Subject: 1 kW servo motor for our conversion kits

Hello,

We sell CNC conversion kits online and need an AC servo motor, 1000 W at 220 V, without a brake, for the drive we already sell. Plan on 30,000 a year at no more than €60 each ex works.

It must give 3.18 N m continuously at 3000 rpm and 9.54 N m at peak, and run up to 5000 rpm. The drive supplies 5.7 A continuous and 17.7 A peak, and is set for ten poles. It reads an absolute encoder over RS485, 23 bits a turn; a battery keeps the turn count. Slow cuts must not show ripple.

It bolts to existing machines: 80 mm square frame, 70 h7 pilot 3 mm high, four M6 screws on a 90 mm circle, 19 h6 shaft ending 35 mm from the flange face, 6 x 25 mm key, M6 end thread. We have 115 mm behind the flange face and 100 mm across frame and sockets. Parcel rates allow 3.2 kg. Belts pull 390 N at the shaft's end, with 150 N along it; bearings should last 10,000 hours at 3000 rpm.

Our cables stay. Power plug: 12 x 16.4 mm shroud, two M2 screws 24 mm apart, four flat contacts of 2.2 x 0.6 mm at 3.25 mm pitch, two brake contacts. Encoder plug: 6.8 x 9.8 mm shroud, seven pins, four M2 screws on 8 x 16.7 mm.

Machines stand in dust and coolant at up to 40 °C, so IP67. Parcels see −20 °C and one-metre drops. Most returns are broken sockets and leaking shaft seals; our bench must be able to replace both with hand tools and a soldering iron.

We understand you have machining, grinding, winding, presses and moulding in house, and suppliers for extrusions, forgings, castings, sintered parts, rubber, springs, magnets, circuit boards, heat treatment and coating.

Regards,
Purchasing

## Design

## What the drive, the belt and the parcel ask

- Current: 3.18 / 5.7 = 0.56 N m per ampere.
- Belt: I take the 390 N at the very end of the shaft, 45.5 mm ahead of the front bearing's middle. The bearings stand 70.5 mm apart, so the front one carries 390 × (1 + 45.5/70.5) = 642 N and the rear one 252 N.
- Drop: I assume the packing limits it to 50 g. A rotor of about 0.9 kg then pulls along its axis with 0.9 × 50 × 9.81 = 440 N, more than the 150 N at work.

## Fitting 1 kW into 115 mm

| Choice | Taken | Alternative | Why it loses |
|---|---|---|---|
| Winding | One coil on each of 12 teeth, 6.4 mm beyond the core | Coils spread over several slots | They need roughly 15 mm at each end, which makes the motor about 121 mm long |
| Stator core | Twelve segments, wound open | Closed ring, needle-wound | Finished coils come within 0.7 mm of each other, so a needle has no lane |
| Housing | Cast cup with its flange | Extruded tube between two caps | One more joint to seal, and one more fit between pilot and bearings |
| Encoder | Sensor chip on our own board | Housed encoder, typically 28 mm deep | About 120 mm long, and hard to fit into €60 |
| Sockets | Directly on one flat | Junction box 10 mm high under them | 100.5 mm across, over the limit |

An iron housing is out as well. The aluminium one weighs about 0.37 kg; iron adds some 0.6 kg and takes the motor past 3.2 kg.

## Getting the torque from 5.7 A

The core is 50 mm long, 75.05 mm outside and 49.4 mm in the bore. Each tooth carries 33 turns of 0.8 mm wire, four coils in series make a phase, and the phases meet in a star. A phase holds about 17.5 m of wire, so 0.0175 × 17.5 / 0.503 = 0.61 ohm and 3 × 5.7² × 0.61 = 59 W of loss when cold. Epoxy round the winding leads this heat into the housing. I estimate 3.4 N m hot at 5.7 A, and 9.6 N m at 17.7 A.

The rotor is 48.4 mm across its band, which leaves 0.5 mm of air. Twelve slots and ten poles cog every 6 degrees, so the magnets lie in two rows offset by 3 degrees, and the main ripple of one row opposes the other's.

At 5000 rpm a 5.6 g magnet pulls outward with about 35 N. The glass-fibre band runs straight from crown to crown and carries 35 / (2 sin 18°) = 57 N on 4.9 mm², or 12 MPa.

## Holding the stator from −20 °C to hot

The core is 0.05 mm larger than its 75 mm seat, and the housing is shrunk over it. Aluminium grows about 10 × 10⁻⁶ per K more than steel, so the grip is gone near 90 °C. Retaining compound and resin then carry the torque: 9540 / (2π × 37.5² × 50) = 0.02 MPa at peak.

Cold is the harder case. I estimate 143 MPa in the housing's corner recesses at −20 °C, against 160 allowed. Cooling from 20 °C adds 0.03 mm of grip and 53 MPa, so another 0.01 mm would use up that margin, and the tolerances of bore and core aren't in the sum. Before release they must be set, or the parts paired by size, to stay under 160 MPa.

## Shaft and bearings

The front bearing is a 6204. Its 47 mm outside passes the 49.4 mm stator bore, so the rotor goes in with both bearings on; a 6304, at 52 mm, would not pass. Its life is (12,800 / 642)³ million turns, about 44,000 h at 3000 rpm.

The rear 6202 locates the rotor. It takes 252 N across and up to 288 N along the shaft: the 150 N plus the preload, which averages 110 N and may reach 138 N. That equals about 600 N, and (7,650 / 600)³ gives 11,500 h. A 6002 would last about 4,500 h.

A wave washer pushes the sliding front ring to the rear. Its 110 N can't hold 440 N in a drop, so a steel plate clamps the rear outer ring. Its three screws start inside the sealed encoder room; a clamp at the front would need screw holes through the wet face.

At the front bearing the shaft is 20 mm thick and sees 390 × 45.5 / 785 = 23 MPa in bending.

## Keeping coolant out

- Shaft: a 20 x 32 x 4 lip seal ahead of the front bearing.
- End cap: a 1 mm O-ring on the spigot, squeezed 24%.
- Cover: a 1.5 mm O-ring in a 1.2 mm groove, squeezed 20%.
- Sockets: a moulded gasket under each, 1.5 mm cord in a 1.15 mm rebate, squeezed 23%.

Cap, cover and socket screws enter blind threads outside the seals.

## Reading the angle

A two-pole magnet in a brass hub turns 2.2 mm under the encoder board; the sensor on the board's underside takes about half of that. The carrier's crush ribs centre it in the cap, and two pegs centre the board. The room reaches an estimated 110 °C, so its electronics are 125 °C grades.

## Materials and processes at 30,000 a year

| Pieces | Material | Process | What it asks of the shape |
|---|---|---|---|
| Housing, end cap, cover | Aluminium A380 | Die-cast; housing and cap then turned | Draft; 0.5 mm stock on turned seats |
| Stator segments | Electrical steel M400-50A, 0.5 mm | Stamped, 100 sheets each | Tongue and groove at the joints |
| Rotor sheets | Steel DC01, 1 mm | Stamped, 50 | Plain sheet serves, as the flux is steady |
| Coils, slot liners | Copper wire; laminate of polyester film and aramid paper | Wound; die-cut and folded | Liners stay open for winding |
| Tooth insulators, encoder carrier | PPS-GF40 | Moulded | Two-plate moulds, no slides |
| Sockets and contacts | PBT-GF30 V0; brass C260 | Moulded over stamped blades and cut pins | Notches that grip the blades |
| Shaft | Steel 42CrMo4 | Turned, milled, hardened, ground | Undercuts at the shoulders |
| Bearing clamp, balance rings | Steel DC01; brass C260 | Stamped | Flat plates |
| Encoder hub | Brass C360 | Turned | Round throughout |
| Gaskets | FKM rubber | Moulded | Seal and lead sleeve in one |
| Ring board, encoder board | FR4 | Etched | Round, with locating holes |

Bearings, seal, O-rings, magnets, key, screws, inserts, resin and the small harness connector are bought.

## Leads

Three phase leads of 0.5 mm² run from the ring board across the resin and through a window in the housing to the power socket. A fourth earths the housing at a screw beside the window. The earth blade stands 0.5 mm higher, so it makes first. Seven thin wires join the encoder socket to a plug on the encoder board.

## Assembly and the returns bench

1. Stack, insulate and wind the segments, close them round a mandrel and solder on the ring board.
2. Lower the warm housing over them and pot the winding.
3. Screw down the earth lug, solder the leads to the power socket outside, fit it, and draw the slack in from the open rear.
4. Insert the rotor, fit the cap and draw up the bearing clamp.
5. Fit the carrier, encoder board and encoder socket, then calibrate.
6. Fit cover, shaft seal and key.

The shaft seal changes from the front, once the key is out. The encoder socket comes with its harness and needs only the cover off. The power socket's leads have slack, but silicone holds it on the resin; to free it and draw it back the bench must take off the encoder and the cap, and then calibrate the encoder again. Before release the silicone must give way to a guide that leaves the leads' slack room to be pulled out and pushed back through the window with the cap on. Whether they go back without kinking has to be tested. The encoder hub is 13 mm across, so a rear bearing of 15 mm bore pulls off over it.

## Check against the brief

| Target | Verdict |
|---|---|
| Flange, pilot, shaft, key, plug faces | Met; the 19 mm diameter covers the outer 30 mm of the shaft, and draft adds up to 0.1 mm a side at the foot of the plug shrouds |
| 115 mm behind the flange face | Met, 104.3 mm |
| 100 mm across frame and sockets | Met, 90.5 mm |
| 3.2 kg | Met for the motor, 2.8 kg; that leaves 0.4 kg for a longer core and for the packing, which is still to be designed |
| 3.18 N m at 3000 rpm, on 5.7 A | To be tested; estimate 3.4 |
| 9.54 N m on 17.7 A | To be tested; estimate 9.6, under 1% in hand, which the magnets' spread alone can use up. The core must therefore grow longer, within the 10.7 mm still free |
| 5000 rpm | To be tested; band stress is low |
| Low ripple | To be tested |
| 10,000 h under belt load | Bearing fatigue met, 11,500 h; grease life to be tested |
| Absolute, RS485, battery turn count | To be tested; the harness has the wires for it, but the board's circuit isn't drawn and must be designed first |
| 23 bits a turn | Missed: the sensor resolves 21. Before release one that resolves 23 must take its place; it has to be chosen and costed, and may use up some of the 10.7 mm of length still free |
| IP67, 40 °C, −20 °C, one-metre drop | To be tested |
| Seal and sockets replaceable with hand tools and soldering iron | Seal and encoder socket met; power socket missed, as the encoder must be calibrated again |
| €60 | Not costed; the castings, tooth coils and own encoder board serve it, but suppliers' prices and our process times have to be added up |

The model doesn't yet have the guide for the power socket's leads, the 23-bit sensor or the longer core.

Two more points stay open. The winding has no temperature sensor, so the drive must limit overload by current; we have to ask the buyer whether it does. The power socket's M2 screws hold in only 2 mm of aluminium thread, because the wall behind is thin; how often they can be refitted before the thread strips has to be tested before release.

design.py (build123d, millimetres) builds the pieces and their assembly, and ends with product, the parts list, where each made piece names the folder of its shop programs. Its other words: bodies: what moves as one, the first standing still; joins: how the copies of a body hold; joints: a tree, each at 0 in the pose drawn; flexible: thin and springy; cables: drawn only; order: each copy with the way it comes from, and how far; show: about six seconds of the product at work; stands: false if it is held, hung or bolted down; mounted: what a wall, door or bench holds; in_place: wound, tied or threaded where it sits; carries: the load of its use; yearly: how many are made in a year; spec: the ratings, loads, sizes and flows of such a product; drives: what moves each axis; tools: tool points with their payload. Part 1 of 2:

FILE: design.py
"""AC servo motor: 1000 W, 220 V, 80 mm frame, ten poles, absolute encoder, no brake.

The large pieces are drawn in the motor's own frame: Z runs along the shaft from the flange face to the rear,
Y points to the side that carries the sockets, and X is up.
"""

import functools
import math

from build123d import *


# ---------------------------------------------------------------- frame
FRAME = 80
FLAT = 52.4  # width of each flat between the corner recesses
RECESS_R, RECESS_LEAN, EDGE_R = 5.5, 2.5, 1.0
FLANGE_T, FLANGE_R, FLANGE_CHAMFER, FLANGE_DRAFT = 8, 6, 0.6, 1.5
RELIEF_W, RELIEF_DEPTH = 2.2, 0.8
PILOT_D, PILOT_H = 69.98, 3
BOLT_CIRCLE, BOLT_HOLE = 90, 6.5  # four M6 bolts
HOUSING_L = 86
STOCK = 0.5  # left on the castings where they are machined
LEAD_IN, CAST_R = 0.5, 0.6

# ---------------------------------------------------------------- inside the housing
SEAL_D, SEAL_W, SEAL_END = 32, 4, 1.2  # shaft seal TC 20 x 32 x 4
SEAL_LIP_D = 28
FRONT_BEARING, FRONT_BEARING_Z = (20, 47, 14), 3.5  # 6204; it slides in its seat, and the wave washer pushes it to the rear
WAVE_D, WAVE_T, WAVE_GAP, WAVE_PRESS, WAVES = (40.5, 46.5), 0.5, 1.3, 0.3, 4
FRONT_SEAT_D, FRONT_FLOOR = 47.02, FRONT_BEARING_Z - WAVE_GAP
FRONT_BOSS_D, FRONT_BOSS_END, FRONT_BOSS_BEVEL, FRONT_WALL = 53, 15.2, 1.8, 3
FACE_POCKET_R, FACE_RIBS, INNER_RIBS, RIB_T, RIB_END = (19, 32.2), 3, 6, 2.5, 13
CORE_MOUTH_D, CORE_DRAFT = 74.6, 0.75
SHOULDER_D, SHOULDER_Z, SEAT_UNDERCUT = 73.6, 16.5, (2, 0.3)
REGISTER_D, REGISTER_Z, REGISTER_LEAD, REGISTER_LEAD_ANGLE = 75.5, 73.5, 1, 20
DOWEL, DOWEL_AT, DOWEL_DEPTH, DOWEL_SLIP_D = (2, 6), (15.5, -37.3), 3.5, 2.03  # clocks the cap, and with it the encoder's zero

# ---------------------------------------------------------------- stator
STATOR_STEEL = "electrical steel M400-50A"  # bought coated with insulating and bonding varnish
SLOTS = 12
SHEET, SHEETS = 0.5, 100  # in each of the twelve segments
STACK = SHEET * SHEETS
STACK_Z = 21
STACK_END = STACK_Z + STACK
STATOR_SEAT_D, STATOR_D, STATOR_BORE = 75, 75.05, 49.4  # shrunk in and bonded; the housing's recesses bear 90 MPa at 20 C and 143 at -20 C, of 160
STATOR_CLOCK = -1.4  # brings the gap between one tooth's pins under the middle of the power socket
TOOTH_W, TIP_BACK, SLOT_FLOOR, SLOT_MOUTH, SLOT_R, TIP_R = 6.3, 25.8, 33.9, 2.2, 0.6, 0.4
TONGUE_AT, TONGUE_W, TONGUE_H, TONGUE_R = 35.7, 1.8, 0.9, 0.5
PEG_D, PEG_AT, PEG_L = 2, 34.7, 2
LINER_T, LINER_CUFF, LINER_LAP, LINER_PLAY, CHEEK_W, CHEEK_H = 0.2, 1.5, 2.8, 0.03, 11.2, 5.7
SADDLE_H, SADDLE_R, BOBBIN_H, BOBBIN_R, PIN_BLOCK_H, BOBBIN_WALL_W = 2.1, 0.8, 6.8, (24.95, 36.4), 3.6, 6.4
WIRE_D, ENAMEL, WIRE_PITCH, WIRE_PLAY, LEAD_H, LEAD_R = 0.8, 0.015, 0.86, 0.03, 5, 1.2
LAYERS = [range(8, -1, -1), range(1, 8), range(6, -1, -1), range(1, 8), range(6, 3, -1)]  # each layer's rows, as wound: 33 turns
PIN_D, PIN_L, PIN_FOOT = 1, 7.6, 1
PINS_AT = [(34.8, -4.68), (34.4, 6.32)]  # for the coil's start and end
RING_BOARD_D, RING_BOARD_BORE, RING_BOARD_T, PIN_HOLE = 73.5, 53, 1.2, 1.3
RING_BOARD_Z = STACK_END + BOBBIN_H
RING_BOARD_END = RING_BOARD_Z + RING_BOARD_T
BOARD_NOTCH_W, BOARD_NOTCH_AT = 8.2, 35.3
LEAD_CIRCLE, LEAD_BEARINGS = 56.8, {"U": 247, "V": 231, "W": 215}  # plated holes, far from the window so that the leads have slack
RESIN_COVER, CHANNEL_W, CHANNEL_SKIN = 1, 7.2, 0.5
RESIN_END = STACK_END + PIN_FOOT + PIN_L + RESIN_COVER

# ---------------------------------------------------------------- shaft
SHAFT_D, SHAFT_OUT = 18.99, 35
SHAFT_STEP = -5  # stops a hub clear of pilot and seal
END_THREAD, END_THREAD_L, END_SINK = 6, 14, 7.4
KEY_W, KEY_L, KEY_Z, KEY_HOLE_AT = 6, 25, -34.7, 10  # DIN 6885 key, form C
KEYWAY_W, KEYWAY_L, KEYWAY_FLOOR = 5.98, 26.8, 6  # 6 P9, floor 15.5 from the far side
KEY_ANGLE = 11

# ---------------------------------------------------------------- rotor
BEARING_FIT, PRESS_FIT, BOND_PLAY = 0.005, 0.04, 0.03
COLLAR_D, CORE_BORE, TAIL_D, TAIL_Z, TAIL_END = 26, 22, 8, 88.8, 92.3
UNDERCUT_W, UNDERCUT_DEPTH, CENTRE_HOLE = 0.8, 0.3, 3
REAR_BEARING, REAR_BEARING_Z = (15, 35, 11), 75.5  # 6202; it locates the rotor both ways, next to the encoder
REAR_SEAT_END = REAR_BEARING_Z + REAR_BEARING[2]
CIRCLIP_T, CIRCLIP_GROOVE_D, CIRCLIP_GROOVE_W = 1, 14.3, 1.1  # DIN 471 15 x 1
CLAMP_D, CLAMP_BORE, CLAMP_T, CLAMP_GAP = 48, 30.5, 2, 0.2  # even the narrowest bearing stands proud of its boss
CLAMP_SCREW_AT, CLAMP_ANGLES, CLAMP_EAR_D, CLAMP_SINK = 20.5, (45, 165, 285), 6.4, 0.5
CORE_STEEL = "steel DC01"  # varnished; the rotor's core carries the magnets' steady flux, so plain sheet serves
CORE_SHEET, CORE_SHEETS = 1, 50
POLES, CORE_D, NIB_W, NIB_H, ROW_SKEW = 10, 42, 1.0, 0.5, 3
CORE_HOLES, CORE_HOLE_D, CORE_HOLE_CIRCLE = 5, 3, 32
MAGNET_T, MAGNET_EDGE, MAGNET_ARC, MAGNET_L, BOND = 3, 1.2, 32.5, 24.9, 0.03
BAND_T = 0.2
RING_D, RING_T, RING_HOLES, RING_HOLE_D, RING_HOLE_CIRCLE = 45, 1.5, 10, 3.5, 34
KNURL_END = STACK_END + RING_T  # the knurl holds the core and both balance rings

# ---------------------------------------------------------------- end cap and cover
CAP_END, CAP_DRAFT, CAP_EDGE_R = 101, 1, 0.6
CAP_SCREW_AT, CAP_SCREW_SEAT, NOTCH_R, NOTCH_BEVEL = (-21.5, 36), 93.6, 4.4, 1.1
COVER_SCREW_AT, COVER_SEAT_H = (-12.3, 35), 0.4
COVER_T, RIM_W, COVER_PLAY = 1.5, 1.3, 0.25
COVER_Z = CAP_END - COVER_T
CROWN_D, CROWN_H = 52, 3.3
SPIGOT_D, SPIGOT_BORE, SPIGOT_Z, SPIGOT_NOTCH = 75.47, 70.4, 81, (10, 1.4)
CAP_RING, CAP_GROOVE_D, CAP_GROOVE_Z, CAP_GROOVE_W = (72, 1), 74, 83.5, 1.5  # the ring is stretched by 2.8 % and squeezed by 24 %
COVER_RING, COVER_GROOVE_W, COVER_GROOVE_DEPTH = (61, 1.5), 2.1, 1.2
REAR_SEAT_D, REAR_BOSS_D, REAR_BOSS_Z, CAP_HOLE_D = 35.02, 41, REAR_BEARING_Z + CLAMP_GAP, 25
CAP_RIB_Z, WEB_Z, ROOM_Z, ROOM_D = 83, 87, 90, 57
POCKET_BORE, POCKET_END, CORNER_CORE_D = 62.4, 96, 5.2
HARNESS_BLOCK = (28, 66)  # the angles between which the pocket is left solid

# ---------------------------------------------------------------- encoder
HUB_D, HUB_L, HUB_BORE_L, HUB_VENT, SENSE_MAGNET = 13, 7, 3.7, 4, (10, 2.5)
CARRIER_D, CARRIER_H, CARRIER_WALL, CARRIER_LIP = 38.4, 8, 1.9, 1
CRUSH_RIBS, CRUSH_RIB_D, CRUSH = 6, 1.2, 0.02  # they centre the carrier without play
BOARD_PEG_AT, BOARD_PEG_ANGLE, BOARD_PEG_D = 15.9, 60, 1.5
EAR_AT, EAR_ANGLE, EAR_D = 23, 135, 7.4
POST_AT, POST_D, POST_HOLE = 14.8, 5, 1.8
ENCODER_BOARD_D, ENCODER_BOARD_T, BOARD_HOLE = 36, 1.2, 2.4
ENCODER_BOARD_Z = ROOM_Z + CARRIER_H
HEADER, HEADER_AT, PLUG_W, PLUG_OUT, PLUG_PITCH = (4.25, 9, 2.9), 12.5, 8, 2, 1  # SH pattern, seven ways

# ---------------------------------------------------------------- sockets: x along the motor, y up, z out of the flat
POWER_Z = 75.7
POWER_BASE, POWER_BASE_H, POWER_DECK_H = (18.6, 28.4), 2.5, 4.6
POWER_DECK = [(9.3, 7.6), (4.6, 10.3), (2.6, 14.2)]
POWER_TAB = (4.2, 0.4)
POWER_SHROUD, POWER_H, POWER_FLOOR = (12, 16.4), 10.5, 5.6
POWER_SCREWS, INSERT_SPAN, INSERT = (14, 24), 24, (3, 3)
POWER_HOLLOW, POWER_HOLLOW_H, BARRIER_T, BARRIER_END = (12.8, 14.6), 3.6, 1, 2.4
BLADE_X, BLADE_PITCH, BLADE_W, BLADE_T, BLADE_Z = 3.1, 3.25, 2.2, 0.6, (1.8, 9.8)
EARTH_FIRST = 0.5  # the earth blade stands higher, to make first and break last
BRAKE_X, BRAKE_PITCH, BRAKE_PIN_X = -2.9, 6.5, -3.4
WINDOW, WINDOW_Z, WINDOW_DRAFT, WAY_DRAFT, WAY_R = (6.2, 14.2), 79, 4, 1.5, 1.5
EARTH_AT, EARTH_BOSS_D, EARTH_BOSS_H, EARTH_HOLE_L, LUG_T, LUG_L, LUG_W = (-3.4, -3.8), 5.5, 0.5, 3.6, 0.5, 4.8, 2
FORK_RIB, FORK_AT, FORK_H = (1.3, 1.8), (1.7, 3.9), 1.8  # two ribs keep the lug from turning
SIGNAL_X, SIGNAL_Z, SIGNAL_SEAT = 21, 92.8, 39.7
SIGNAL_BASE, SIGNAL_BASE_H, SIGNAL_SCREW_SEAT, SIGNAL_BASE_R = (12.6, 21.6), 3.6, 2, 2.5
SIGNAL_SHROUD, SIGNAL_H, SIGNAL_FLOOR = (6.8, 9.8), 7.5, 3.2
SIGNAL_SCREWS, PLUG_HOLES = 18, (8, 16.7)
SIGNAL_HOLLOW, SIGNAL_HOLLOW_H = (5.6, 10), 1.8
CONTACT_D, CONTACT_L, CONTACT_PITCH, CONTACT_Z = 0.6, 5.5, 2, 0.8
PAD_RIB = (31.3, 37)
GASKET_CORD, GASKET_SEAT, GASKET_PLAY, SLEEVE_T, SLEEVE_L = 1.5, 1.15, 0.25, 0.8, 16
WASHER_T, EARTH_WASHER_T = 0.5, 0.6
LEAD_D, HARNESS_D = 1.3, 0.6  # PTFE wire of 0.5 and 0.05 mm2
LEAD_PITCH, LEAD_BEND, LEAD_LANE, LEAD_LEVEL = 1.35, 4, 33.6, RESIN_END + 0.75

# Tapped holes: thread -> (pitch, tap drill); and each group's (thread, thread depth, drilled depth)
THREADS = {1.6: (0.35, 1.25), 2: (0.4, 1.6), 2.5: (0.45, 2.05), 3: (0.5, 2.5), 4: (0.7, 3.3), 6: (1, 5)}
CAP_TAPS, COVER_TAPS, SIGNAL_TAPS, END_TAP = (4, 10, 12), (2, 4.4, 5.3), (1.6, 3.7, 4.6), (END_THREAD, END_THREAD_L, 17)
POWER_TAPS = (2, 2.6, 3.2)  # blind, since they lie outside the gasket
DOWEL_DRILL, REAM_SHORT = 1.9, 0.6
PLUG_TAPS = (2, 4, 5)  # for the encoder plug's screws
CAP_SCREW_HOLE, M3_HOLE, M3_SUNK_HEAD, M2_HOLE, PLUG_HOLE = 4.5, 3.4, 6.72, 2.3, 2.2


# ================================================================ helpers
def tan(degrees):
    return math.tan(math.radians(degrees))


def turn(point, degrees):
    """A point of the XY plane, turned about the origin."""
    c, s = math.cos(math.radians(degrees)), math.sin(math.radians(degrees))
    return (point[0] * c - point[1] * s, point[0] * s + point[1] * c, *point[2:])


def pinwheel(*points):
    """The points of one side, repeated on all four."""
    return [turn(point, 90 * side) for side in range(4) for point in points]


def rounded_path(corners, closed=False):
    """Lines and arcs through corners, each a place and the radius that rounds it."""
    spots, edges, ends = [Vector(place) for place, _ in corners], [], []
    for k, (spot, (_, radius)) in enumerate(zip(spots, corners)):
        if not radius:
            ends.append((spot, spot))
            continue
        back, ahead = (spots[k - 1] - spot).normalized(), (spots[(k + 1) % len(spots)] - spot).normalized()
        leg = radius / tan(back.get_angle(ahead) / 2)
        ends.append((spot + back * leg, spot + ahead * leg))
    for k, (enter, leave) in enumerate(ends):
        if corners[k][1]:
            edges.append(Edge.make_tangent_arc(enter, spots[k] - enter, leave))
        if closed or k + 1 < len(ends):
            edges.append(Edge.make_line(leave, ends[(k + 1) % len(ends)][0]))
    return Wire(edges)


def outline(corners, plane=Plane.XY):
    """A face on plane, from corners (x, y) or (x, y, radius) that run anticlockwise."""
    return plane * Face(rounded_path([((c[0], c[1], 0), c[2] if len(c) > 2 else 0) for c in corners], closed=True))


def half_section(corners):
    """A face to revolve about Z, from corners (r, z) or (r, z, radius)."""
    return outline(corners, Plane.XZ)


def oblong(size, radius, z=0, grow=0, at=(0, 0)):
    """A rectangle with round corners at height z, grown on every side."""
    x, y = size[0] / 2 + grow, size[1] / 2 + grow
    return outline([(at[0] + i * x, at[1] + j * y, radius) for i, j in ((1, 1), (-1, 1), (-1, -1), (1, -1))], Plane.XY.offset(z))


def tapped_hole(thread, depth, drilled):
    """A blind tapped hole with its drill's point; it goes down from the origin."""
    core = THREADS[thread][1] / 2
    return Solid.revolve(half_section([(0, 0), (0, -drilled - core / tan(59)), (core, -drilled), (core, -depth), (thread / 2, -depth), (thread / 2, 0)]), 360, Axis.Z)


def dowel_hole(diameter):
    """A reamed hole, with the drilled end that the reamer stops short of; it goes down from the origin."""
    core, drilled = DOWEL_DRILL / 2, DOWEL_DEPTH + REAM_SHORT
    return Solid.revolve(half_section([(0, 0), (0, -drilled - core / tan(59)), (core, -drilled), (core, -DOWEL_DEPTH), (diameter / 2, -DOWEL_DEPTH), (diameter / 2, 0)]), 360, Axis.Z)


def grid(size):
    return [(i * size[0] / 2, j * size[1] / 2) for i in (-1, 1) for j in (-1, 1)]


def on_flat(x, y, z):
    """A plane on the socket side: its x runs to the rear, its y up and its z out of the flat."""
    return Plane(origin=(x, y, z), x_dir=(0, 0, 1), z_dir=(0, 1, 0))


POWER_PLANE = on_flat(0, FRAME / 2, POWER_Z)
SIGNAL_PLANE = on_flat(SIGNAL_X, SIGNAL_SEAT, SIGNAL_Z)
EARTH_PLANE = on_flat(EARTH_AT[1], FRAME / 2 + EARTH_BOSS_H, POWER_Z + EARTH_AT[0])
BOLT_HOLES = [turn((BOLT_CIRCLE / 2, 0), 45 + 90 * k) for k in range(4)]
CORNER_CORES = pinwheel((-CAP_SCREW_AT[0], CAP_SCREW_AT[1] - 0.3))[1:]
EARS = [turn((EAR_AT, 0), EAR_ANGLE + 180 * k) for k in range(2)]
CLAMP_SCREWS = [turn((CLAMP_SCREW_AT, 0), angle) for angle in CLAMP_ANGLES]
POSTS = [(0, POST_AT), (0, -POST_AT)]
BOARD_PEGS = [turn((BOARD_PEG_AT, 0), BOARD_PEG_ANGLE + 180 * k) for k in range(2)]
BLADES = [(BLADE_X, (k - 1.5) * BLADE_PITCH) for k in range(4)]  # U, V, W, earth
CONTACTS = [((k % 2 - 0.5) * -CONTACT_PITCH, (k - 3) * CONTACT_PITCH / 2) for k in range(7)]
BRAKE_PINS = [(BRAKE_PIN_X, side * BRAKE_PITCH / 2) for side in (-1, 1)]
TEETH = [90 + STATOR_CLOCK + k * 360 / SLOTS for k in range(SLOTS)]
LEAD_HOLES = {phase: turn((LEAD_CIRCLE / 2, 0), bearing) for phase, bearing in LEAD_BEARINGS.items()}
COIL_PINS = [turn(pin, tooth) for tooth in TEETH for pin in PINS_AT]


def frame_section(z, deeper=0):
    """The square section with its four corner recesses, which clear the mounting bolts."""
    edge, half = FLAT / 2 - deeper, FRAME / 2
    root = (edge + half * tan(RECESS_LEAN)) / (1 + tan(RECESS_LEAN))
    return outline(pinwheel((half, edge, EDGE_R), (root, root, RECESS_R + deeper), (edge, half, EDGE_R)), Plane.XY.offset(z))


# ================================================================ housing
def core_radius(z):
    """The housing's bore as cast."""
    return CORE_MOUTH_D / 2 - (HOUSING_L - z) * tan(CORE_DRAFT)


@functools.cache
def housing_skin():
    """The outside of the housing between its two machined ends."""
    with BuildPart() as skin:
        extrude(oblong((FRAME, FRAME), FLANGE_R, -STOCK), amount=FLANGE_T + 2 * STOCK)
        chamfer(skin.edges().group_by(Axis.Z)[0], FLANGE_CHAMFER + STOCK)
        rise = 15 * tan(FLANGE_DRAFT)
        revolve(half_section([(BOLT_CIRCLE / 2 - 15, FLANGE_T + rise), (BOLT_CIRCLE / 2 + 15, FLANGE_T - rise), (BOLT_CIRCLE / 2 + 15, FLANGE_T + 2), (BOLT_CIRCLE / 2 - 15, FLANGE_T + 2)]), Axis.Z, mode=Mode.SUBTRACT)
        extrude(frame_section(FLANGE_T - 1, RELIEF_DEPTH), amount=RELIEF_W + 1)
        extrude(frame_section(FLANGE_T + RELIEF_W), amount=HOUSING_L + STOCK - FLANGE_T - RELIEF_W)
        # The earth screw's boss and the fork for its lug
        with BuildSketch(EARTH_PLANE.offset(-EARTH_BOSS_H)):
            Circle(EARTH_BOSS_D / 2)
        extrude(amount=EARTH_BOSS_H, taper=5)
        with BuildSketch(EARTH_PLANE.offset(-EARTH_BOSS_H)):
            with Locations((0, FORK_AT[1])), GridLocations(2 * FORK_AT[0], 0, 2, 1):
                RectangleRounded(*FORK_RIB, 0.5)
        extrude(amount=FORK_H, taper=4)
    return skin.part


def lead_window():
    """The way for the leads, under the power socket."""
    return extrude(on_flat(0, FRAME / 2, WINDOW_Z) * oblong(WINDOW, WAY_R), amount=-5, taper=WINDOW_DRAFT, mode=Mode.PRIVATE)


@functools.cache
def housing_casting():
    """The housing as it leaves the die, with stock on its seats."""
    with BuildPart() as casting:
        add(housing_skin())
        pilot, front = PILOT_D / 2 + STOCK, -PILOT_H - STOCK
        revolve(half_section([(0, front), (pilot - 0.1, front), (pilot + 0.1, -STOCK, CAST_R), (pilot + 1, -STOCK), (pilot + 1, 0), (0, 0)]), Axis.Z)
        # Three pockets between the seal boss and the pilot
        with BuildSketch(Plane.XY.offset(front)) as pockets:
            Circle(FACE_POCKET_R[1])
            Circle(FACE_POCKET_R[0], mode=Mode.SUBTRACT)
            with PolarLocations(sum(FACE_POCKET_R) / 2, FACE_RIBS, 90):
                Rectangle(20, RIB_T, mode=Mode.SUBTRACT)
            fillet(pockets.vertices(), 2)
        extrude(amount=-front, taper=6, mode=Mode.SUBTRACT)
        fillet(casting.edges(Select.LAST).filter_by_position(Axis.Z, -0.01, 0.01), 0.8)
        # The room for the stator, round the bearing boss, and the stepped hole through it
        boss, seat, end = FRONT_BOSS_D / 2, FRONT_SEAT_D / 2 - STOCK, HOUSING_L + STOCK
        seal, lip = SEAL_D / 2 - STOCK, SEAL_LIP_D / 2 - STOCK
        revolve(half_section([
            (0, front), (seal + 0.2, front), (seal - 0.2, SEAL_END - STOCK, CAST_R), (lip, SEAL_END - STOCK), (lip + 0.1, FRONT_FLOOR + STOCK),
            (seat - 0.3, FRONT_FLOOR + STOCK, CAST_R), (seat + 0.25, FRONT_BOSS_END), (boss - FRONT_BOSS_BEVEL, FRONT_BOSS_END), (boss, FRONT_BOSS_END - FRONT_BOSS_BEVEL, 0.8),
            (boss + 0.6, FRONT_WALL, 1.5), (core_radius(FRONT_WALL), FRONT_WALL, 1.5), (core_radius(end), end), (0, end)]), Axis.Z, mode=Mode.SUBTRACT)
        with BuildSketch(Plane.XY.offset(FRONT_WALL - 1)):
            with PolarLocations((boss + SHOULDER_D / 2) / 2, INNER_RIBS):
                Rectangle(SHOULDER_D / 2 - boss + 2, RIB_T + 0.6)
        extrude(amount=RIB_END - FRONT_WALL + 1, taper=2.5)
        add(lead_window(), mode=Mode.SUBTRACT)
        # Cored leads for the bolt holes
        with BuildSketch(Plane.XY.offset(-STOCK)):
            with Locations(BOLT_HOLES):
                Circle(BOLT_HOLE / 2 - 0.25)
        extrude(amount=FLANGE_T + 1, taper=3, mode=Mode.SUBTRACT)
    return casting.part


@functools.cache
def make_housing():
    with BuildPart() as housing:
        add(housing_casting())
        # Flange face and pilot
        pilot = PILOT_D / 2
        revolve(half_section([(0, -5), (60, -5), (60, 0), (pilot, 0), (pilot, LEAD_IN - PILOT_H), (pilot - LEAD_IN, -PILOT_H), (0, -PILOT_H)]), Axis.Z, mode=Mode.SUBTRACT)
        # Seal seat, bearing seat, stator seat with its undercut, and the cap's register with the O-ring's lead-in
        seal, lip, seat, stator, register = SEAL_D / 2, SEAL_LIP_D / 2, FRONT_SEAT_D / 2, STATOR_SEAT_D / 2, REGISTER_D / 2
        shoulder, (width, depth) = SHOULDER_D / 2, SEAT_UNDERCUT
        revolve(half_section([
            (0, -PILOT_H), (seal + LEAD_IN, -PILOT_H), (seal, LEAD_IN - PILOT_H), (seal, SEAL_END), (lip, SEAL_END), (lip, FRONT_FLOOR), (seat, FRONT_FLOOR),
            (seat, FRONT_BOSS_END - LEAD_IN), (seat + LEAD_IN + 0.2, FRONT_BOSS_END + 0.2), (shoulder - 1, FRONT_BOSS_END + 0.2), (shoulder - 1, SHOULDER_Z), (shoulder, SHOULDER_Z),
            (shoulder, STACK_Z), (stator + depth, STACK_Z), (stator + depth, STACK_Z + width), (stator, STACK_Z + width), (stator, REGISTER_Z - 1), (register, REGISTER_Z),
            (register, HOUSING_L - REGISTER_LEAD), (register + REGISTER_LEAD * tan(REGISTER_LEAD_ANGLE), HOUSING_L), (60, HOUSING_L), (60, HOUSING_L + 2), (0, HOUSING_L + 2)]), Axis.Z, mode=Mode.SUBTRACT)
        with Locations((*DOWEL_AT, HOUSING_L)):
            add(dowel_hole(DOWEL[0]), mode=Mode.SUBTRACT)
        with Locations([(x, y, FLANGE_T / 2) for x, y in BOLT_HOLES]):
            Cylinder(BOLT_HOLE / 2, FLANGE_T + 2, mode=Mode.SUBTRACT)
        with Locations([(x, y, HOUSING_L) for x, y in pinwheel(CAP_SCREW_AT)]):
            add(tapped_hole(*CAP_TAPS), mode=Mode.SUBTRACT)
        with Locations([POWER_PLANE.location * Pos(at) for at in grid(POWER_SCREWS)]):
            add(tapped_hole(*POWER_TAPS), mode=Mode.SUBTRACT)
        # The M2.5 earth thread lies inside the gasket; the top of its boss is kept free of paint
        with BuildSketch(EARTH_PLANE):
            Circle(1.25)
        extrude(amount=-6, mode=Mode.SUBTRACT)
    return housing.part


# ================================================================ end cap and cover
def cover_outline(z, inset):
    """The sunk field inside the cap's rim, which dodges the recesses and the screw notches."""
    half, edge = FRAME / 2 - 0.3 - inset, FLAT / 2 + 0.3 - inset
    side, floor = CAP_SCREW_AT[0] + NOTCH_R + 0.3 + inset, CAP_SCREW_AT[1] - NOTCH_R - 0.3 - inset
    return outline(pinwheel((edge, edge, 3.5), (edge, half, 1.2), (side, half, 1.5), (side, floor, NOTCH_R + inset), (-edge, floor, 0.8)), Plane.XY.offset(z))


def harness_way():
    """The passage from the encoder socket into the encoder's room."""
    return extrude(SIGNAL_PLANE * oblong(SIGNAL_HOLLOW, WAY_R), amount=-27, taper=WAY_DRAFT, mode=Mode.PRIVATE)


def signal_seat():
    """What is taken off the drafted flat to give the encoder socket a level seat."""
    return extrude(SIGNAL_PLANE * oblong((SIGNAL_BASE[0] + 4, SIGNAL_BASE[1] + 4), SIGNAL_BASE_R, grow=0.2, at=(-2, 2)), amount=30, mode=Mode.PRIVATE)


@functools.cache
def cap_skin():
    """The outside of the cap, from its joint with the housing to its rim."""
    with BuildPart() as skin:
        extrude(frame_section(HOUSING_L - STOCK), amount=CAP_END - HOUSING_L + STOCK, taper=CAP_DRAFT)
        fillet(skin.edges().group_by(Axis.Z)[-1], CAP_EDGE_R)
        # Pad under the encoder socket, and the rib that runs on from it
        x, y = SIGNAL_BASE[0] / 2, SIGNAL_BASE[1] / 2
        extrude(outline([(x, 0), (x, y - 0.15, SIGNAL_BASE_R), (-x, y + 0.15, SIGNAL_BASE_R), (-x, 0)], SIGNAL_PLANE), amount=-15)
        extrude(outline([(SIGNAL_X, 24), (PAD_RIB[0], 24), (*PAD_RIB, 1), (SIGNAL_X, PAD_RIB[1])], Plane.XY.offset(SIGNAL_Z)), amount=CAP_END - SIGNAL_Z, taper=CAP_DRAFT)
        add(signal_seat(), mode=Mode.SUBTRACT)
        # Notches for the four screws
        side, floor = CAP_SCREW_AT[0] + NOTCH_R, CAP_SCREW_AT[1] - NOTCH_R
        notch = outline([(side, floor, NOTCH_R), (side, 45), (-31, 45), (-31, floor)], Plane.XY.offset(CAP_SCREW_SEAT))
        edge = NOTCH_BEVEL - FLAT / 2
        bevel = outline([(edge + 0.2, CAP_SCREW_SEAT + 0.2), (edge - 3, CAP_SCREW_SEAT + 0.2), (edge - 3, CAP_SCREW_SEAT - 3)], Plane.XZ.offset(-floor))
        cutters = [extrude(notch, amount=CAP_END - CAP_SCREW_SEAT + 1, taper=-2, mode=Mode.PRIVATE), extrude(bevel, amount=12, dir=(0, 1, 0), mode=Mode.PRIVATE)]
        with PolarLocations(0, 4):
            add(cutters, mode=Mode.SUBTRACT)
    return skin.part


@functools.cache
def cap_front_hollow():
    """The pocket round the encoder's room, open to the motor; solid metal stays round the harness way."""
    with BuildPart() as hollow:
        inner, outer = POCKET_BORE / 2, SPIGOT_BORE / 2
        revolve(half_section([(0, SPIGOT_Z - 1), (outer + 0.05, SPIGOT_Z - 1), (outer - 0.6, POCKET_END, 1), (inner + 0.5, POCKET_END, 1), (inner, WEB_Z, 1), (0, WEB_Z)]), Axis.Z)
        block = [turn((radius, 0), angle) for radius, angle in ((inner - 4, HARNESS_BLOCK[0]), (outer + 6, HARNESS_BLOCK[0]), (outer + 6, HARNESS_BLOCK[1]), (inner - 4, HARNESS_BLOCK[1]))]
        extrude(outline(block, Plane.XY.offset(WEB_Z)), amount=POCKET_END - WEB_Z + 1, taper=-3, mode=Mode.SUBTRACT)
    return hollow.part


@functools.cache
def encoder_room():
    with BuildPart() as room:
        revolve(half_section([(0, ROOM_Z), (ROOM_D / 2 - 0.5, ROOM_Z, 1), (ROOM_D / 2 + 0.1, CAP_END), (0, CAP_END)]), Axis.Z)
    return room.part


@functools.cache
def cap_casting():
    """The cap as it leaves the die, with stock on spigot, joint face and bearing seat."""
    with BuildPart() as casting:
        add(cap_skin())
        # Spigot, notched over the leads; bearing boss with its ears and ribs, and the bosses for the carrier's screws
        spigot, boss, seat, front = SPIGOT_D / 2 + STOCK, REAR_BOSS_D / 2, REAR_SEAT_D / 2 - STOCK, REAR_BOSS_Z - STOCK
        revolve(half_section([(0, SPIGOT_Z - STOCK), (spigot - 0.1, SPIGOT_Z - STOCK), (spigot + 0.1, HOUSING_L), (0, HOUSING_L)]), Axis.Z)
        add(cap_front_hollow(), mode=Mode.SUBTRACT)
        half, top = SPIGOT_NOTCH[0] / 2, SPIGOT_Z + SPIGOT_NOTCH[1]
        extrude(outline([(half + 1, SPIGOT_Z - 1), (half, top, 1), (-half, top, 1), (-half - 1, SPIGOT_Z - 1)], Plane.XZ), amount=FRAME / 2, dir=(0, 1, 0), mode=Mode.SUBTRACT)
        revolve(half_section([(0, front), (boss, front, 0.8), (boss + 0.5, WEB_Z - 1), (boss + 1.5, WEB_Z), (0, WEB_Z)]), Axis.Z)
        with Locations([(x, y, front) for x, y in CLAMP_SCREWS]):
            Cone(CLAMP_EAR_D / 2, CLAMP_EAR_D / 2 + 0.4, WEB_Z - front, align=(Align.CENTER, Align.CENTER, Align.MIN))
        with BuildSketch(Plane.XY.offset(WEB_Z)):
            with Locations(EARS):
                Circle(EAR_D / 2)
            with PolarLocations(boss + 4, len(CLAMP_ANGLES), CLAMP_ANGLES[0]):
                Rectangle(10, RIB_T)
        extrude(amount=CAP_RIB_Z - WEB_Z, taper=4)
        hole = CAP_HOLE_D / 2 - STOCK
        revolve(half_section([(0, front), (seat + 0.25, front), (seat - 0.3, REAR_SEAT_END - STOCK, CAST_R), (hole + 0.1, REAR_SEAT_END - STOCK), (hole - 0.1, ROOM_Z), (0, ROOM_Z)]), Axis.Z, mode=Mode.SUBTRACT)
        # The encoder's room, the cover's field and its O-ring groove
        add(encoder_room(), mode=Mode.SUBTRACT)
        extrude(cover_outline(COVER_Z, RIM_W), amount=COVER_T, mode=Mode.SUBTRACT)
        middle, half, floor = sum(COVER_RING) / 2, COVER_GROOVE_W / 2, COVER_Z - COVER_GROOVE_DEPTH
        revolve(half_section([(middle - half + 0.1, floor), (middle + half - 0.1, floor), (middle + half, COVER_Z), (middle - half, COVER_Z)]), Axis.Z, mode=Mode.SUBTRACT)
        add(harness_way(), mode=Mode.SUBTRACT)
        # Cores in the three free corners, and cored leads for the screw holes
        with BuildSketch(Plane.XY.offset(HOUSING_L - STOCK)):
            with Locations(CORNER_CORES):
                Circle(CORNER_CORE_D / 2)
        extrude(amount=POCKET_END - HOUSING_L + STOCK, taper=3, mode=Mode.SUBTRACT)
        with BuildSketch(Plane.XY.offset(CAP_SCREW_SEAT)):
            with Locations(pinwheel(CAP_SCREW_AT)):
                Circle(CAP_SCREW_HOLE / 2 - 0.2)
        extrude(amount=HOUSING_L - STOCK - CAP_SCREW_SEAT, taper=3, mode=Mode.SUBTRACT)
    return casting.part


def make_end_cap():
    with BuildPart() as cap:
        add(cap_casting())
        # Joint face, and the spigot with its O-ring groove
        spigot, groove = SPIGOT_D / 2, CAP_GROOVE_D / 2
        revolve(half_section([
            (SPIGOT_BORE / 2 - 1, SPIGOT_Z - 2), (60, SPIGOT_Z - 2), (60, HOUSING_L), (spigot, HOUSING_L), (spigot, CAP_GROOVE_Z + CAP_GROOVE_W), (groove, CAP_GROOVE_Z + CAP_GROOVE_W),
            (groove, CAP_GROOVE_Z), (spigot, CAP_GROOVE_Z), (spigot, SPIGOT_Z + 0.3), (spigot - 0.3, SPIGOT_Z), (SPIGOT_BORE / 2 - 1, SPIGOT_Z)]), Axis.Z, mode=Mode.SUBTRACT)
        # The boss's face, the bearing seat, the carrier's register, and the holes for clamp screws and dowel
        seat, hole, ears = REAR_SEAT_D / 2, CAP_HOLE_D / 2, CLAMP_SCREW_AT + CLAMP_EAR_D
        revolve(half_section([
            (0, REAR_BOSS_Z - 1), (ears, REAR_BOSS_Z - 1), (ears, REAR_BOSS_Z), (seat + LEAD_IN, REAR_BOSS_Z), (seat, REAR_BOSS_Z + LEAD_IN),
            (seat, REAR_SEAT_END), (hole, REAR_SEAT_END), (hole, ROOM_Z), (0, ROOM_Z)]), Axis.Z, mode=Mode.SUBTRACT)
        with Locations([(x, y, ROOM_Z) for x, y in CLAMP_SCREWS]):
            CounterSinkHole(M3_HOLE / 2, M3_SUNK_HEAD / 2 + CLAMP_SINK, ROOM_Z - REAR_BOSS_Z, counter_sink_angle=90)
        with Locations(Location((*DOWEL_AT, HOUSING_L), (180, 0, 0))):
            add(dowel_hole(DOWEL_SLIP_D), mode=Mode.SUBTRACT)
        with BuildSketch(Plane.XY.offset(CAP_SCREW_SEAT)):
            with Locations(pinwheel(CAP_SCREW_AT)):
                Circle(CAP_SCREW_HOLE / 2)
        with BuildSketch(Plane.XY.offset(ROOM_Z)):
            with Locations(EARS):
                Circle(1.5)
        extrude(amount=-8, mode=Mode.SUBTRACT)
        with Locations([(x, y, COVER_Z) for x, y in pinwheel(COVER_SCREW_AT)]):
            add(tapped_hole(*COVER_TAPS), mode=Mode.SUBTRACT)
        with Locations([SIGNAL_PLANE.location * Pos(0, side * SIGNAL_SCREWS / 2) for side in (-1, 1)]):
            add(tapped_hole(*SIGNAL_TAPS), mode=Mode.SUBTRACT)
        with Locations([SIGNAL_PLANE.location * Pos(at) for at in grid(PLUG_HOLES)]):
            add(tapped_hole(*PLUG_TAPS), mode=Mode.SUBTRACT)
    return cap.part


def make_bearing_clamp():
    # Three M3 screws draw it against the rear bearing's outer ring
    with BuildPart() as clamp:
        with BuildSketch():
            Circle(CLAMP_D / 2)
            Circle(CLAMP_BORE / 2, mode=Mode.SUBTRACT)
            with Locations(CLAMP_SCREWS):
                Circle(1.5, mode=Mode.SUBTRACT)
        extrude(amount=CLAMP_T)
    return clamp.part


def crown(wall):
    """The cover's round crown, or with a wall the room under it."""
    top, r = COVER_T + CROWN_H - wall, CROWN_D / 2 - wall
    return half_section([(0, 0), (r + 0.6, 0), (r, top, 2.5 - wall), (0, top)])


def make_cover():
    with BuildPart() as cover:
        extrude(cover_outline(0, RIM_W + COVER_PLAY), amount=COVER_T)
        revolve(crown(0), Axis.Z)
        revolve(crown(COVER_T), Axis.Z, mode=Mode.SUBTRACT)
        with Locations([(x, y, COVER_T) for x, y in pinwheel(COVER_SCREW_AT)]):
            Cone(2.6, 2.4, COVER_SEAT_H, align=(Align.CENTER, Align.CENTER, Align.MIN))
            Cylinder(1.25, 4, mode=Mode.SUBTRACT)
    return cover.part


# ================================================================ stator
def at_joint(along, off=0):
    """A point of a segment's +Y side: so far out along the joint with its neighbour, and so far short of it."""
    return turn((along, -off), 180 / SLOTS)


def floor_corner(inset=0):
    """Where the tooth's flank meets the slot's floor; inset leaves room for the liner."""
    flank, half = TOOTH_W / 2 + inset, math.radians(180 / SLOTS)
    return (SLOT_FLOOR - inset - flank * math.sin(half)) / math.cos(half), flank


def shoe_corner(off, inset=0):
    """The point of the shoe's back that lies so far short of the joint."""
    back = TIP_BACK + inset
    return back, back * tan(180 / SLOTS) - off / math.cos(math.radians(180 / SLOTS))


def mirrored(half):
    """An outline that is symmetric about X, from its +Y half."""
    return [(c[0], -c[1], *c[2:]) for c in reversed(half)] + list(half)


def segment_side(tongue):
    """A segment's +Y side between rim and bore: the joint with its tongue (1) or groove (-1), the slot's floor, the flank and the shoe."""
    return [at_joint(TONGUE_AT + TONGUE_W / 2), (*at_joint(TONGUE_AT, -tongue * TONGUE_H), TONGUE_R), at_joint(TONGUE_AT - TONGUE_W / 2), at_joint(SLOT_FLOOR),
            (*floor_corner(), SLOT_R), (TIP_BACK, TOOTH_W / 2, TIP_R), (*shoe_corner(SLOT_MOUTH / 2), TIP_R)]


def segment_outline(rim, bore):
    """Both sides, joined by the +Y halves of a rim and a bore."""
    return mirrored(rim) + segment_side(1) + mirrored(bore)[::-1] + [(c[0], -c[1], *c[2:]) for c in reversed(segment_side(-1))]


def make_stator_lamination():
    # One tooth with its share of the yoke; each stack of these is wound while it is open on both sides
    with BuildPart() as lamination:
        with BuildSketch():
            add(outline(segment_outline([at_joint(STATOR_D / 2 + 2)], [at_joint(STATOR_BORE / 2 - 1, SLOT_MOUTH / 2)])))
            Circle(STATOR_D / 2, mode=Mode.INTERSECT)
            Circle(STATOR_BORE / 2, mode=Mode.SUBTRACT)
            with Locations((PEG_AT, 0)):
                Circle(PEG_D / 2, mode=Mode.SUBTRACT)
        extrude(amount=SHEET)
    return lamination.part


def liner_face(inset=0):
    """The liner's section: a long flap along the joint, then shoe, flank and floor, and a short flap that laps under the long one."""
    outer, inner = LINER_PLAY + inset, 2 * LINER_PLAY + LINER_T + inset
    return [at_joint(SLOT_FLOOR - TIP_R, outer), (*shoe_corner(outer, inset), TIP_R - inset), (TIP_BACK + inset, TOOTH_W / 2 + inset, TIP_R - inset),
            (*floor_corner(inset), SLOT_R - inset), (*at_joint(SLOT_FLOOR - inset, inner), TIP_R - inset), at_joint(SLOT_FLOOR - LINER_LAP, inner)]


def make_slot_liner():
    # It wraps one side of a coil against core and neighbour, and its cuffs lap both insulators; the flaps are held open for winding
    with BuildPart() as liner:
        extrude(outline(liner_face() + liner_face(LINER_T)[::-1]), amount=STACK / 2 + LINER_CUFF, both=True)
    return liner.part


def make_tooth_insulator():
    # It has the steel's outline, so that the liners' cuffs lie against it
    with BuildPart() as insulator:
        (inner, outer), (root, flank) = BOBBIN_R, floor_corner()
        # The saddle that the wire runs over
        extrude(outline([(-flank, 0), (flank, 0), (flank, SADDLE_H, SADDLE_R), (-flank, SADDLE_H, SADDLE_R)], Plane.YZ.offset(TIP_BACK - 0.2)), amount=root - TIP_BACK + 0.5)
        # The cheek at the bore, which keeps the end turns off the rotor
        with BuildSketch():
            with Locations((TIP_BACK, 0)):
                Rectangle(3, CHEEK_W, align=(Align.MAX, Align.CENTER))
                Rectangle(2 * LINER_T, TOOTH_W - 2 * TIP_R)
            Circle(inner, mode=Mode.SUBTRACT)
        extrude(amount=CHEEK_H, taper=0.6)
        # The block on the yoke, and the outer cheek, which at the rear carries the ring board
        with BuildSketch():
            add(outline(mirrored([at_joint(40, 0.1), at_joint(SLOT_FLOOR, 0.1), (root, flank)])))
            Circle(outer, mode=Mode.INTERSECT)
        extrude(amount=PIN_BLOCK_H, taper=0.6)
        with BuildSketch(Plane.XY.offset(PIN_BLOCK_H)):
            with Locations((root + 0.9, 0)):
                Rectangle(1.4, BOBBIN_WALL_W)
        extrude(amount=BOBBIN_H - PIN_BLOCK_H, taper=1)
        with Locations((PEG_AT, 0, 0)):
            Cone(PEG_D / 2 - 0.08, PEG_D / 2 - 0.03, PEG_L, align=(Align.CENTER, Align.CENTER, Align.MAX))
    return insulator.part


PIN_PLACES = [Pos(x, y, PIN_FOOT) for x, y in PINS_AT]


def make_pin_insulator():
    """The insulator of a tooth's rear end, moulded over the coil's two pins."""
    body, pin = make_tooth_insulator(), make_coil_pin()
    with BuildPart() as insulator:
        add(body)
        with Locations(PIN_PLACES):
            add(pin, mode=Mode.SUBTRACT)
    return insulator.part


def lift(layer):
    """How far the middle of a layer's wire lies from the insulation."""
    return WIRE_D / 2 + WIRE_PLAY + layer * WIRE_PITCH


def row_x(row):
    return TIP_BACK + LINER_T + lift(row)


def side_y(layer):
    return TOOTH_W / 2 + LINER_T + lift(layer)


def coil_bends():
    """The wire's square bends from its start pin to its end pin: where each begins and ends, the ways in and out, and its radius."""
    x, y, z = Vector(1, 0, 0), Vector(0, 1, 0), Vector(0, 0, 1)

    def bend(corner, way_in, way_out, radius, step=0):
        return Vector(corner) - way_in * radius, Vector(corner) + way_out * radius + x * step, way_in, way_out, radius

    # A turn crosses the front end in its own row, where a layer's last one climbs to the next, and steps a row at the rear end
    turns = [(row, layer, layer + (row == rows[-1] and rows is not LAYERS[-1])) for layer, rows in enumerate(LAYERS) for row in rows]
    bends = [bend((row_x(turns[0][0]), -side_y(0), STACK + LEAD_H), -x, -z, LEAD_R)]
    for k, (row, down, up) in enumerate(turns):
        front, rear, radius = -SADDLE_H - lift(up), STACK + SADDLE_H + lift(up), SADDLE_R + lift(up)
        bends += [bend((row_x(row), -side_y(down), front), -z, y, SADDLE_R + lift(down)), bend((row_x(row), side_y(up), front), y, z, radius)]
        if k + 1 < len(turns):
            step = (turns[k + 1][0] - row) * WIRE_PITCH / 2
            bends += [bend((row_x(row), side_y(up), rear), z, -y, radius, step), bend((row_x(row) + step, -side_y(up), rear), -y, -z, radius, step)]
    return bends + [bend((row_x(row), side_y(up), STACK + LEAD_H), z, x, LEAD_R)]


def coil_ends():
    """Both ends are bent outward and lie against their pins."""
    bends = coil_bends()
    return [Vector(pin[0] + PIN_D / 2, end.Y, end.Z) for pin, end in zip(PINS_AT, (bends[0][0], bends[-1][1]))]


def make_coil():
    (at, end), edges = coil_ends(), []
    for enter, leave, way_in, way_out, radius in coil_bends():
        step, corner = leave - enter - (way_in + way_out) * radius, Edge.make_tangent_arc(enter, way_in, leave)
        if step.length > 0.01:  # a quarter of a helix, eased into its straights
            helix = [enter + (way_in * math.sin(k * math.pi / 2) + way_out * (1 - math.cos(k * math.pi / 2))) * radius + step * k for k in (0.1, 0.3, 0.5, 0.7, 0.9)]
            corner = Edge.make_spline([enter - way_in * 0.1 * radius, *helix, leave + way_out * 0.1 * radius], [way_in, way_out])
        edges, at = edges + [Edge.make_line(at, corner @ 0), corner], corner @ 1
    with BuildPart() as coil:
        way = Wire(edges + [Edge.make_line(at, end)])
        with BuildSketch(Plane(origin=way @ 0, z_dir=way % 0)):
            Circle(WIRE_D / 2 + ENAMEL)
        sweep(path=way, clean=False)
    return coil.part


def wound_tooth():
    """The room that one coil takes with its leads, liners, insulators and pins."""
    half, play, insulator = WIRE_PITCH / 2, 0.05, make_tooth_insulator()
    with BuildPart() as tooth:
        for layer, rows in enumerate(LAYERS):
            rows = [*rows, LAYERS[max(layer - 1, 0)][-1]]
            section = oblong((2 * side_y(layer), STACK + 2 * (SADDLE_H + lift(layer))), SADDLE_R + lift(layer) + half, grow=half, at=(0, STACK / 2))
            extrude(Plane.YZ.offset(row_x(min(rows)) - half) * section, amount=(max(rows) - min(rows) + 1) * WIRE_PITCH)
        with BuildSketch(Plane.XY.offset(STACK / 2)):
            add(outline(mirrored([floor_corner(-play), at_joint(SLOT_FLOOR + play, -play), shoe_corner(-play, -play)])))
        extrude(amount=STACK / 2 + SADDLE_H + play, both=True)
        for end, row in zip(coil_ends(), (LAYERS[0][0], LAYERS[-1][-1])):
            with Locations((end.X, end.Y, end.Z + half)):
                Box(end.X - row_x(row) + half, WIRE_PITCH, LEAD_H + half, align=(Align.MAX, Align.CENTER, Align.MAX))
        with Locations(Pos(0, 0, STACK), Rot(180, 0, 0)):
            add(insulator)
        with Locations([(x, y, STACK + PIN_FOOT + PIN_L / 2) for x, y in PINS_AT]):
            Cylinder(PIN_D / 2, PIN_L)
    return tooth.part


def lead_channel():
    """The leads' way across the resin, between two coil pins; it widens and deepens toward the window."""
    half, inner, floor, edge = CHANNEL_W / 2, STATOR_BORE / 2 - 1, RING_BOARD_END + CHANNEL_SKIN, BOARD_NOTCH_AT + CHANNEL_SKIN
    with BuildPart() as channel:
        extrude(outline([(inner, floor), (edge, floor, 1), (edge + 3, floor - 3), (edge + 3, RESIN_END), (inner, RESIN_END)], Plane.YZ), amount=CHANNEL_W, both=True)
        extrude(outline([(half, inner), (half, edge), (half + 1.5, edge + 3), (-half - 1.5, edge + 3), (-half, edge), (-half, inner)]), amount=RESIN_END, mode=Mode.INTERSECT)
    return channel.part


def make_potting():
    """Resin, poured under vacuum through the gap between the mandrel and the ring board; it buries the board and all its joints.

    The mandrel's collar sets its top face; a rubber plug shuts the window and the earth screw's hole, and leaves the leads' channel.
    """
    tooth, housing, board, channel, bore, wall = wound_tooth(), make_housing(), make_ring_board(), lead_channel(), STATOR_BORE / 2, REGISTER_D / 2
    with BuildPart() as potting:
        revolve(half_section([(bore, FRONT_WALL - 1), (wall, FRONT_WALL - 1), (wall, RESIN_END), (bore, RESIN_END)]), Axis.Z)
        add(housing, mode=Mode.SUBTRACT)
        # It fills the slots' mouths; what soaks in between the wires and inside the liners isn't drawn
        with BuildSketch(Plane.XY.offset(STACK_Z)):
            Circle(wall + 1)
            with PolarLocations(0, SLOTS, TEETH[0] + 180 / SLOTS):
                add(outline(mirrored([turn(corner, -180 / SLOTS) for corner in (shoe_corner(SLOT_MOUTH / 2), at_joint(bore - 1, SLOT_MOUTH / 2))])), mode=Mode.SUBTRACT)
        extrude(amount=STACK, mode=Mode.SUBTRACT)
        with Locations((0, 0, STACK_Z)), PolarLocations(0, SLOTS, TEETH[0]):
            add(tooth, mode=Mode.SUBTRACT)
        with Locations((0, 0, RING_BOARD_Z)):
            add(board, mode=Mode.SUBTRACT)
        add(channel, mode=Mode.SUBTRACT)
        with Locations(EARTH_PLANE):
            Hole(1.4, EARTH_HOLE_L)
        with Locations([(x, y, RESIN_END) for x, y in LEAD_HOLES.values()]):
            Hole(LEAD_D / 2, RESIN_END - RING_BOARD_Z)
    return potting.part.solids().sort_by(SortBy.VOLUME)[-1]


def wire_pin(diameter, length):
    with BuildPart() as pin:
        Cylinder(diameter / 2, length, align=(Align.CENTER, Align.CENTER, Align.MIN))
        chamfer(pin.edges().filter_by(GeomType.CIRCLE), 0.15)
    return pin.part


def make_coil_pin():
    return wire_pin(PIN_D, PIN_L)


def make_ring_board():
    with BuildPart() as board:
        with BuildSketch():
            Circle(RING_BOARD_D / 2)
            Circle(RING_BOARD_BORE / 2, mode=Mode.SUBTRACT)
            add(oblong((BOARD_NOTCH_W, 6), 1, at=(0, BOARD_NOTCH_AT + 3)), mode=Mode.SUBTRACT)
            with Locations(*COIL_PINS, *LEAD_HOLES.values()):
                Circle(PIN_HOLE / 2, mode=Mode.SUBTRACT)
        extrude(amount=RING_BOARD_T)
    return board.part


# ================================================================ shaft and rotor
COLLAR_Z, COLLAR_END = FRONT_BEARING_Z + FRONT_BEARING[2], STACK_Z - RING_T
FRONT_JOURNAL, REAR_JOURNAL = FRONT_BEARING[0] + BEARING_FIT, REAR_BEARING[0] + BEARING_FIT
CORE_SEAT, TAIL_SEAT = CORE_BORE + PRESS_FIT, TAIL_D - BOND_PLAY
UNDERCUTS = [(FRONT_JOURNAL, COLLAR_Z - UNDERCUT_W), (CORE_SEAT, COLLAR_END), (REAR_JOURNAL, REAR_BEARING_Z), (TAIL_SEAT, TAIL_Z)]  # at each shoulder

def shaft_profile(stock=0):
    """Radius and place of each corner, from the front end to the tail; stock is left on the ground seats."""
    end, front, rear, tail = (d / 2 + stock for d in (SHAFT_D, FRONT_JOURNAL, REAR_JOURNAL, TAIL_SEAT))
    collar, core = COLLAR_D / 2, CORE_SEAT / 2  # the core's seat has a straight knurl, drawn plain
    return [(end - 0.8 - stock, -SHAFT_OUT), (end, 0.8 + stock - SHAFT_OUT), (end, SHAFT_STEP), (front, SHAFT_STEP + 1.2), (front, COLLAR_Z),
            (collar - 0.3, COLLAR_Z), (collar, COLLAR_Z + 0.3), (collar, COLLAR_END - 0.3), (collar - 0.3, COLLAR_END),
            (core, COLLAR_END), (core, REAR_BEARING_Z - 0.6), (core - 0.6, REAR_BEARING_Z),
            (rear, REAR_BEARING_Z), (rear, TAIL_Z - LEAD_IN - stock), (rear - LEAD_IN - stock, TAIL_Z),
            (tail, TAIL_Z), (tail, TAIL_END - LEAD_IN - stock), (tail - LEAD_IN - stock, TAIL_END)]


def make_shaft():
    groove = plain_ring(CIRCLIP_GROOVE_D, CORE_BORE, CIRCLIP_GROOVE_W)
    with BuildPart() as shaft:
        revolve(half_section([(0, -SHAFT_OUT), *shaft_profile(), (CENTRE_HOLE / 2, TAIL_END), (0, TAIL_END - CENTRE_HOLE / 2 / tan(30))]), Axis.Z)
        for diameter, z in UNDERCUTS:
            floor = diameter / 2 - UNDERCUT_DEPTH
            revolve(half_section([(floor, z), (floor + 1, z), (floor + 1, z + UNDERCUT_W), (floor, z + UNDERCUT_W)]), Axis.Z, mode=Mode.SUBTRACT)
        with Locations((0, 0, REAR_SEAT_END)):
            add(groove, mode=Mode.SUBTRACT)
        with BuildSketch(on_flat(0, KEYWAY_FLOOR, -SHAFT_OUT)):
            SlotOverall(2 * KEYWAY_L, KEYWAY_W)
        extrude(amount=KEY_W, mode=Mode.SUBTRACT)
        with Locations(Location((0, 0, -SHAFT_OUT), (180, 0, 0))):
            add(tapped_hole(*END_TAP), mode=Mode.SUBTRACT)
        revolve(half_section([(0, -SHAFT_OUT), (END_SINK / 2, -SHAFT_OUT), (0, END_SINK / 2 / tan(30) - SHAFT_OUT)]), Axis.Z, mode=Mode.SUBTRACT)
    return shaft.part


def make_key():
    with BuildPart() as key:
        with BuildSketch():
            SlotOverall(2 * KEY_L, KEY_W)
            split(bisect_by=Plane.YZ, keep=Keep.TOP)
        extrude(amount=KEY_W)
        chamfer(key.edges().group_by(Axis.Z)[0] + key.edges().group_by(Axis.Z)[-1], 0.3)
        with Locations((KEY_HOLE_AT, 0, KEY_W)):
            CounterSinkHole(1.5, 2, counter_sink_angle=90)
    return key.part


def rotor_nib():
    """One of the ten nibs that space the magnets."""
    return [(CORE_D / 2 - 1, -NIB_W / 2), (CORE_D / 2 + NIB_H, -NIB_W / 2, 0.25), (CORE_D / 2 + NIB_H, NIB_W / 2, 0.25), (CORE_D / 2 - 1, NIB_W / 2)]


def make_rotor_lamination():
    with BuildPart() as lamination:
        with BuildSketch():
            Circle(CORE_D / 2)
            with PolarLocations(0, POLES, 180 / POLES):
                add(outline(rotor_nib()))
            Circle(CORE_BORE / 2, mode=Mode.SUBTRACT)
            with PolarLocations(CORE_HOLE_CIRCLE / 2, CORE_HOLES):
                Circle(CORE_HOLE_D / 2, mode=Mode.SUBTRACT)
        extrude(amount=CORE_SHEET)
    return lamination.part


def make_magnet():
    with BuildPart() as magnet:
        seat = CORE_D / 2 + BOND
        with BuildSketch():
            with BuildLine():
                foot = ThreePointArc([turn((seat, 0), k * MAGNET_ARC / 2) for k in (-1, 0, 1)])
                top = ThreePointArc([turn((CORE_D / 2 + (MAGNET_EDGE if k else MAGNET_T), 0), k * MAGNET_ARC / 2) for k in (-1, 0, 1)])
                Line(foot @ 0, top @ 0)
                Line(foot @ 1, top @ 1)
            make_face()
        extrude(amount=MAGNET_L, dir=(0, 0, 1))
    return magnet.part


def plain_ring(bore, outside, length):
    with BuildPart() as ring:
        revolve(half_section([(bore / 2, 0), (outside / 2, 0), (outside / 2, length), (bore / 2, length)]), Axis.Z)
    return ring.part


def make_magnet_band():
    # The cord runs straight from crown to crown; drawn round
    return plain_ring(CORE_D + 2 * MAGNET_T, CORE_D + 2 * (MAGNET_T + BAND_T), STACK - 1)


def make_balance_ring():
    with BuildPart() as ring:
        with BuildSketch():
            Circle(RING_D / 2)
            Circle(CORE_BORE / 2, mode=Mode.SUBTRACT)
            with PolarLocations(RING_HOLE_CIRCLE / 2, RING_HOLES):
                Circle(RING_HOLE_D / 2, mode=Mode.SUBTRACT)  # takes balancing putty
        extrude(amount=RING_T)
    return ring.part


# ================================================================ encoder
def hub_profile():
    hub, bore, vent, pocket, floor = HUB_D / 2, TAIL_D / 2, HUB_VENT / 2, SENSE_MAGNET[0] / 2 + 0.02, HUB_L - SENSE_MAGNET[1]
    return [(bore + 0.3, 0), (hub - 0.3, 0), (hub, 0.3), (hub, HUB_L - 0.3), (hub - 0.3, HUB_L), (pocket + 0.3, HUB_L), (pocket, HUB_L - 0.3),
            (pocket, floor), (vent, floor), (vent, HUB_BORE_L), (bore, HUB_BORE_L), (bore, 0.3)]


def make_encoder_hub():
    with BuildPart() as hub:
        revolve(half_section(hub_profile()), Axis.Z)
    return hub.part


def make_encoder_carrier():
    with BuildPart() as carrier:
        outer, wall, pilot, lip = CARRIER_D / 2, CARRIER_WALL, CAP_HOLE_D / 2 - 0.11, ENCODER_BOARD_D / 2 + 0.15
        revolve(half_section([
            (pilot - wall, -1.8), (pilot - 0.4, -1.8), (pilot, -1.4), (pilot, 0), (outer, 0), (outer - 0.15, CARRIER_H + CARRIER_LIP), (lip + 0.05, CARRIER_H + CARRIER_LIP),
            (lip, CARRIER_H), (outer - wall, CARRIER_H), (outer - wall - 0.1, wall, 0.8), (pilot - wall + 0.1, wall)]), Axis.Z)
        with PolarLocations(CAP_HOLE_D / 2 + CRUSH - CRUSH_RIB_D / 2, CRUSH_RIBS):
            Cylinder(CRUSH_RIB_D / 2, 1.3, align=(Align.CENTER, Align.CENTER, Align.MAX))
        with BuildSketch():
            with PolarLocations(EAR_AT - 2.5, 2, EAR_ANGLE):
                SlotCenterToCenter(5, EAR_D)
            with Locations(EARS):
                Circle(1.7, mode=Mode.SUBTRACT)
        extrude(amount=wall)
        with BuildSketch(Plane.XY.offset(wall)):
            with Locations(POSTS):
                Circle(POST_D / 2 + 0.3)
            with Locations(BOARD_PEGS):
                Circle(BOARD_PEG_D + 0.3)
        extrude(amount=CARRIER_H - wall, taper=1)
        # Two pegs put the board's sensor on the axis; the screws only hold it down
        with Locations([(x, y, CARRIER_H) for x, y in BOARD_PEGS]):
            Cone(BOARD_PEG_D / 2 - 0.01, BOARD_PEG_D / 2 - 0.1, ENCODER_BOARD_T + 0.4, align=(Align.CENTER, Align.CENTER, Align.MIN))
        with Locations([(x, y, 0) for x, y in POSTS]):
            Cone(POST_HOLE / 2 - 0.05, POST_HOLE / 2 + 0.02, CARRIER_H, align=(Align.CENTER, Align.CENTER, Align.MIN), mode=Mode.SUBTRACT)
    return carrier.part
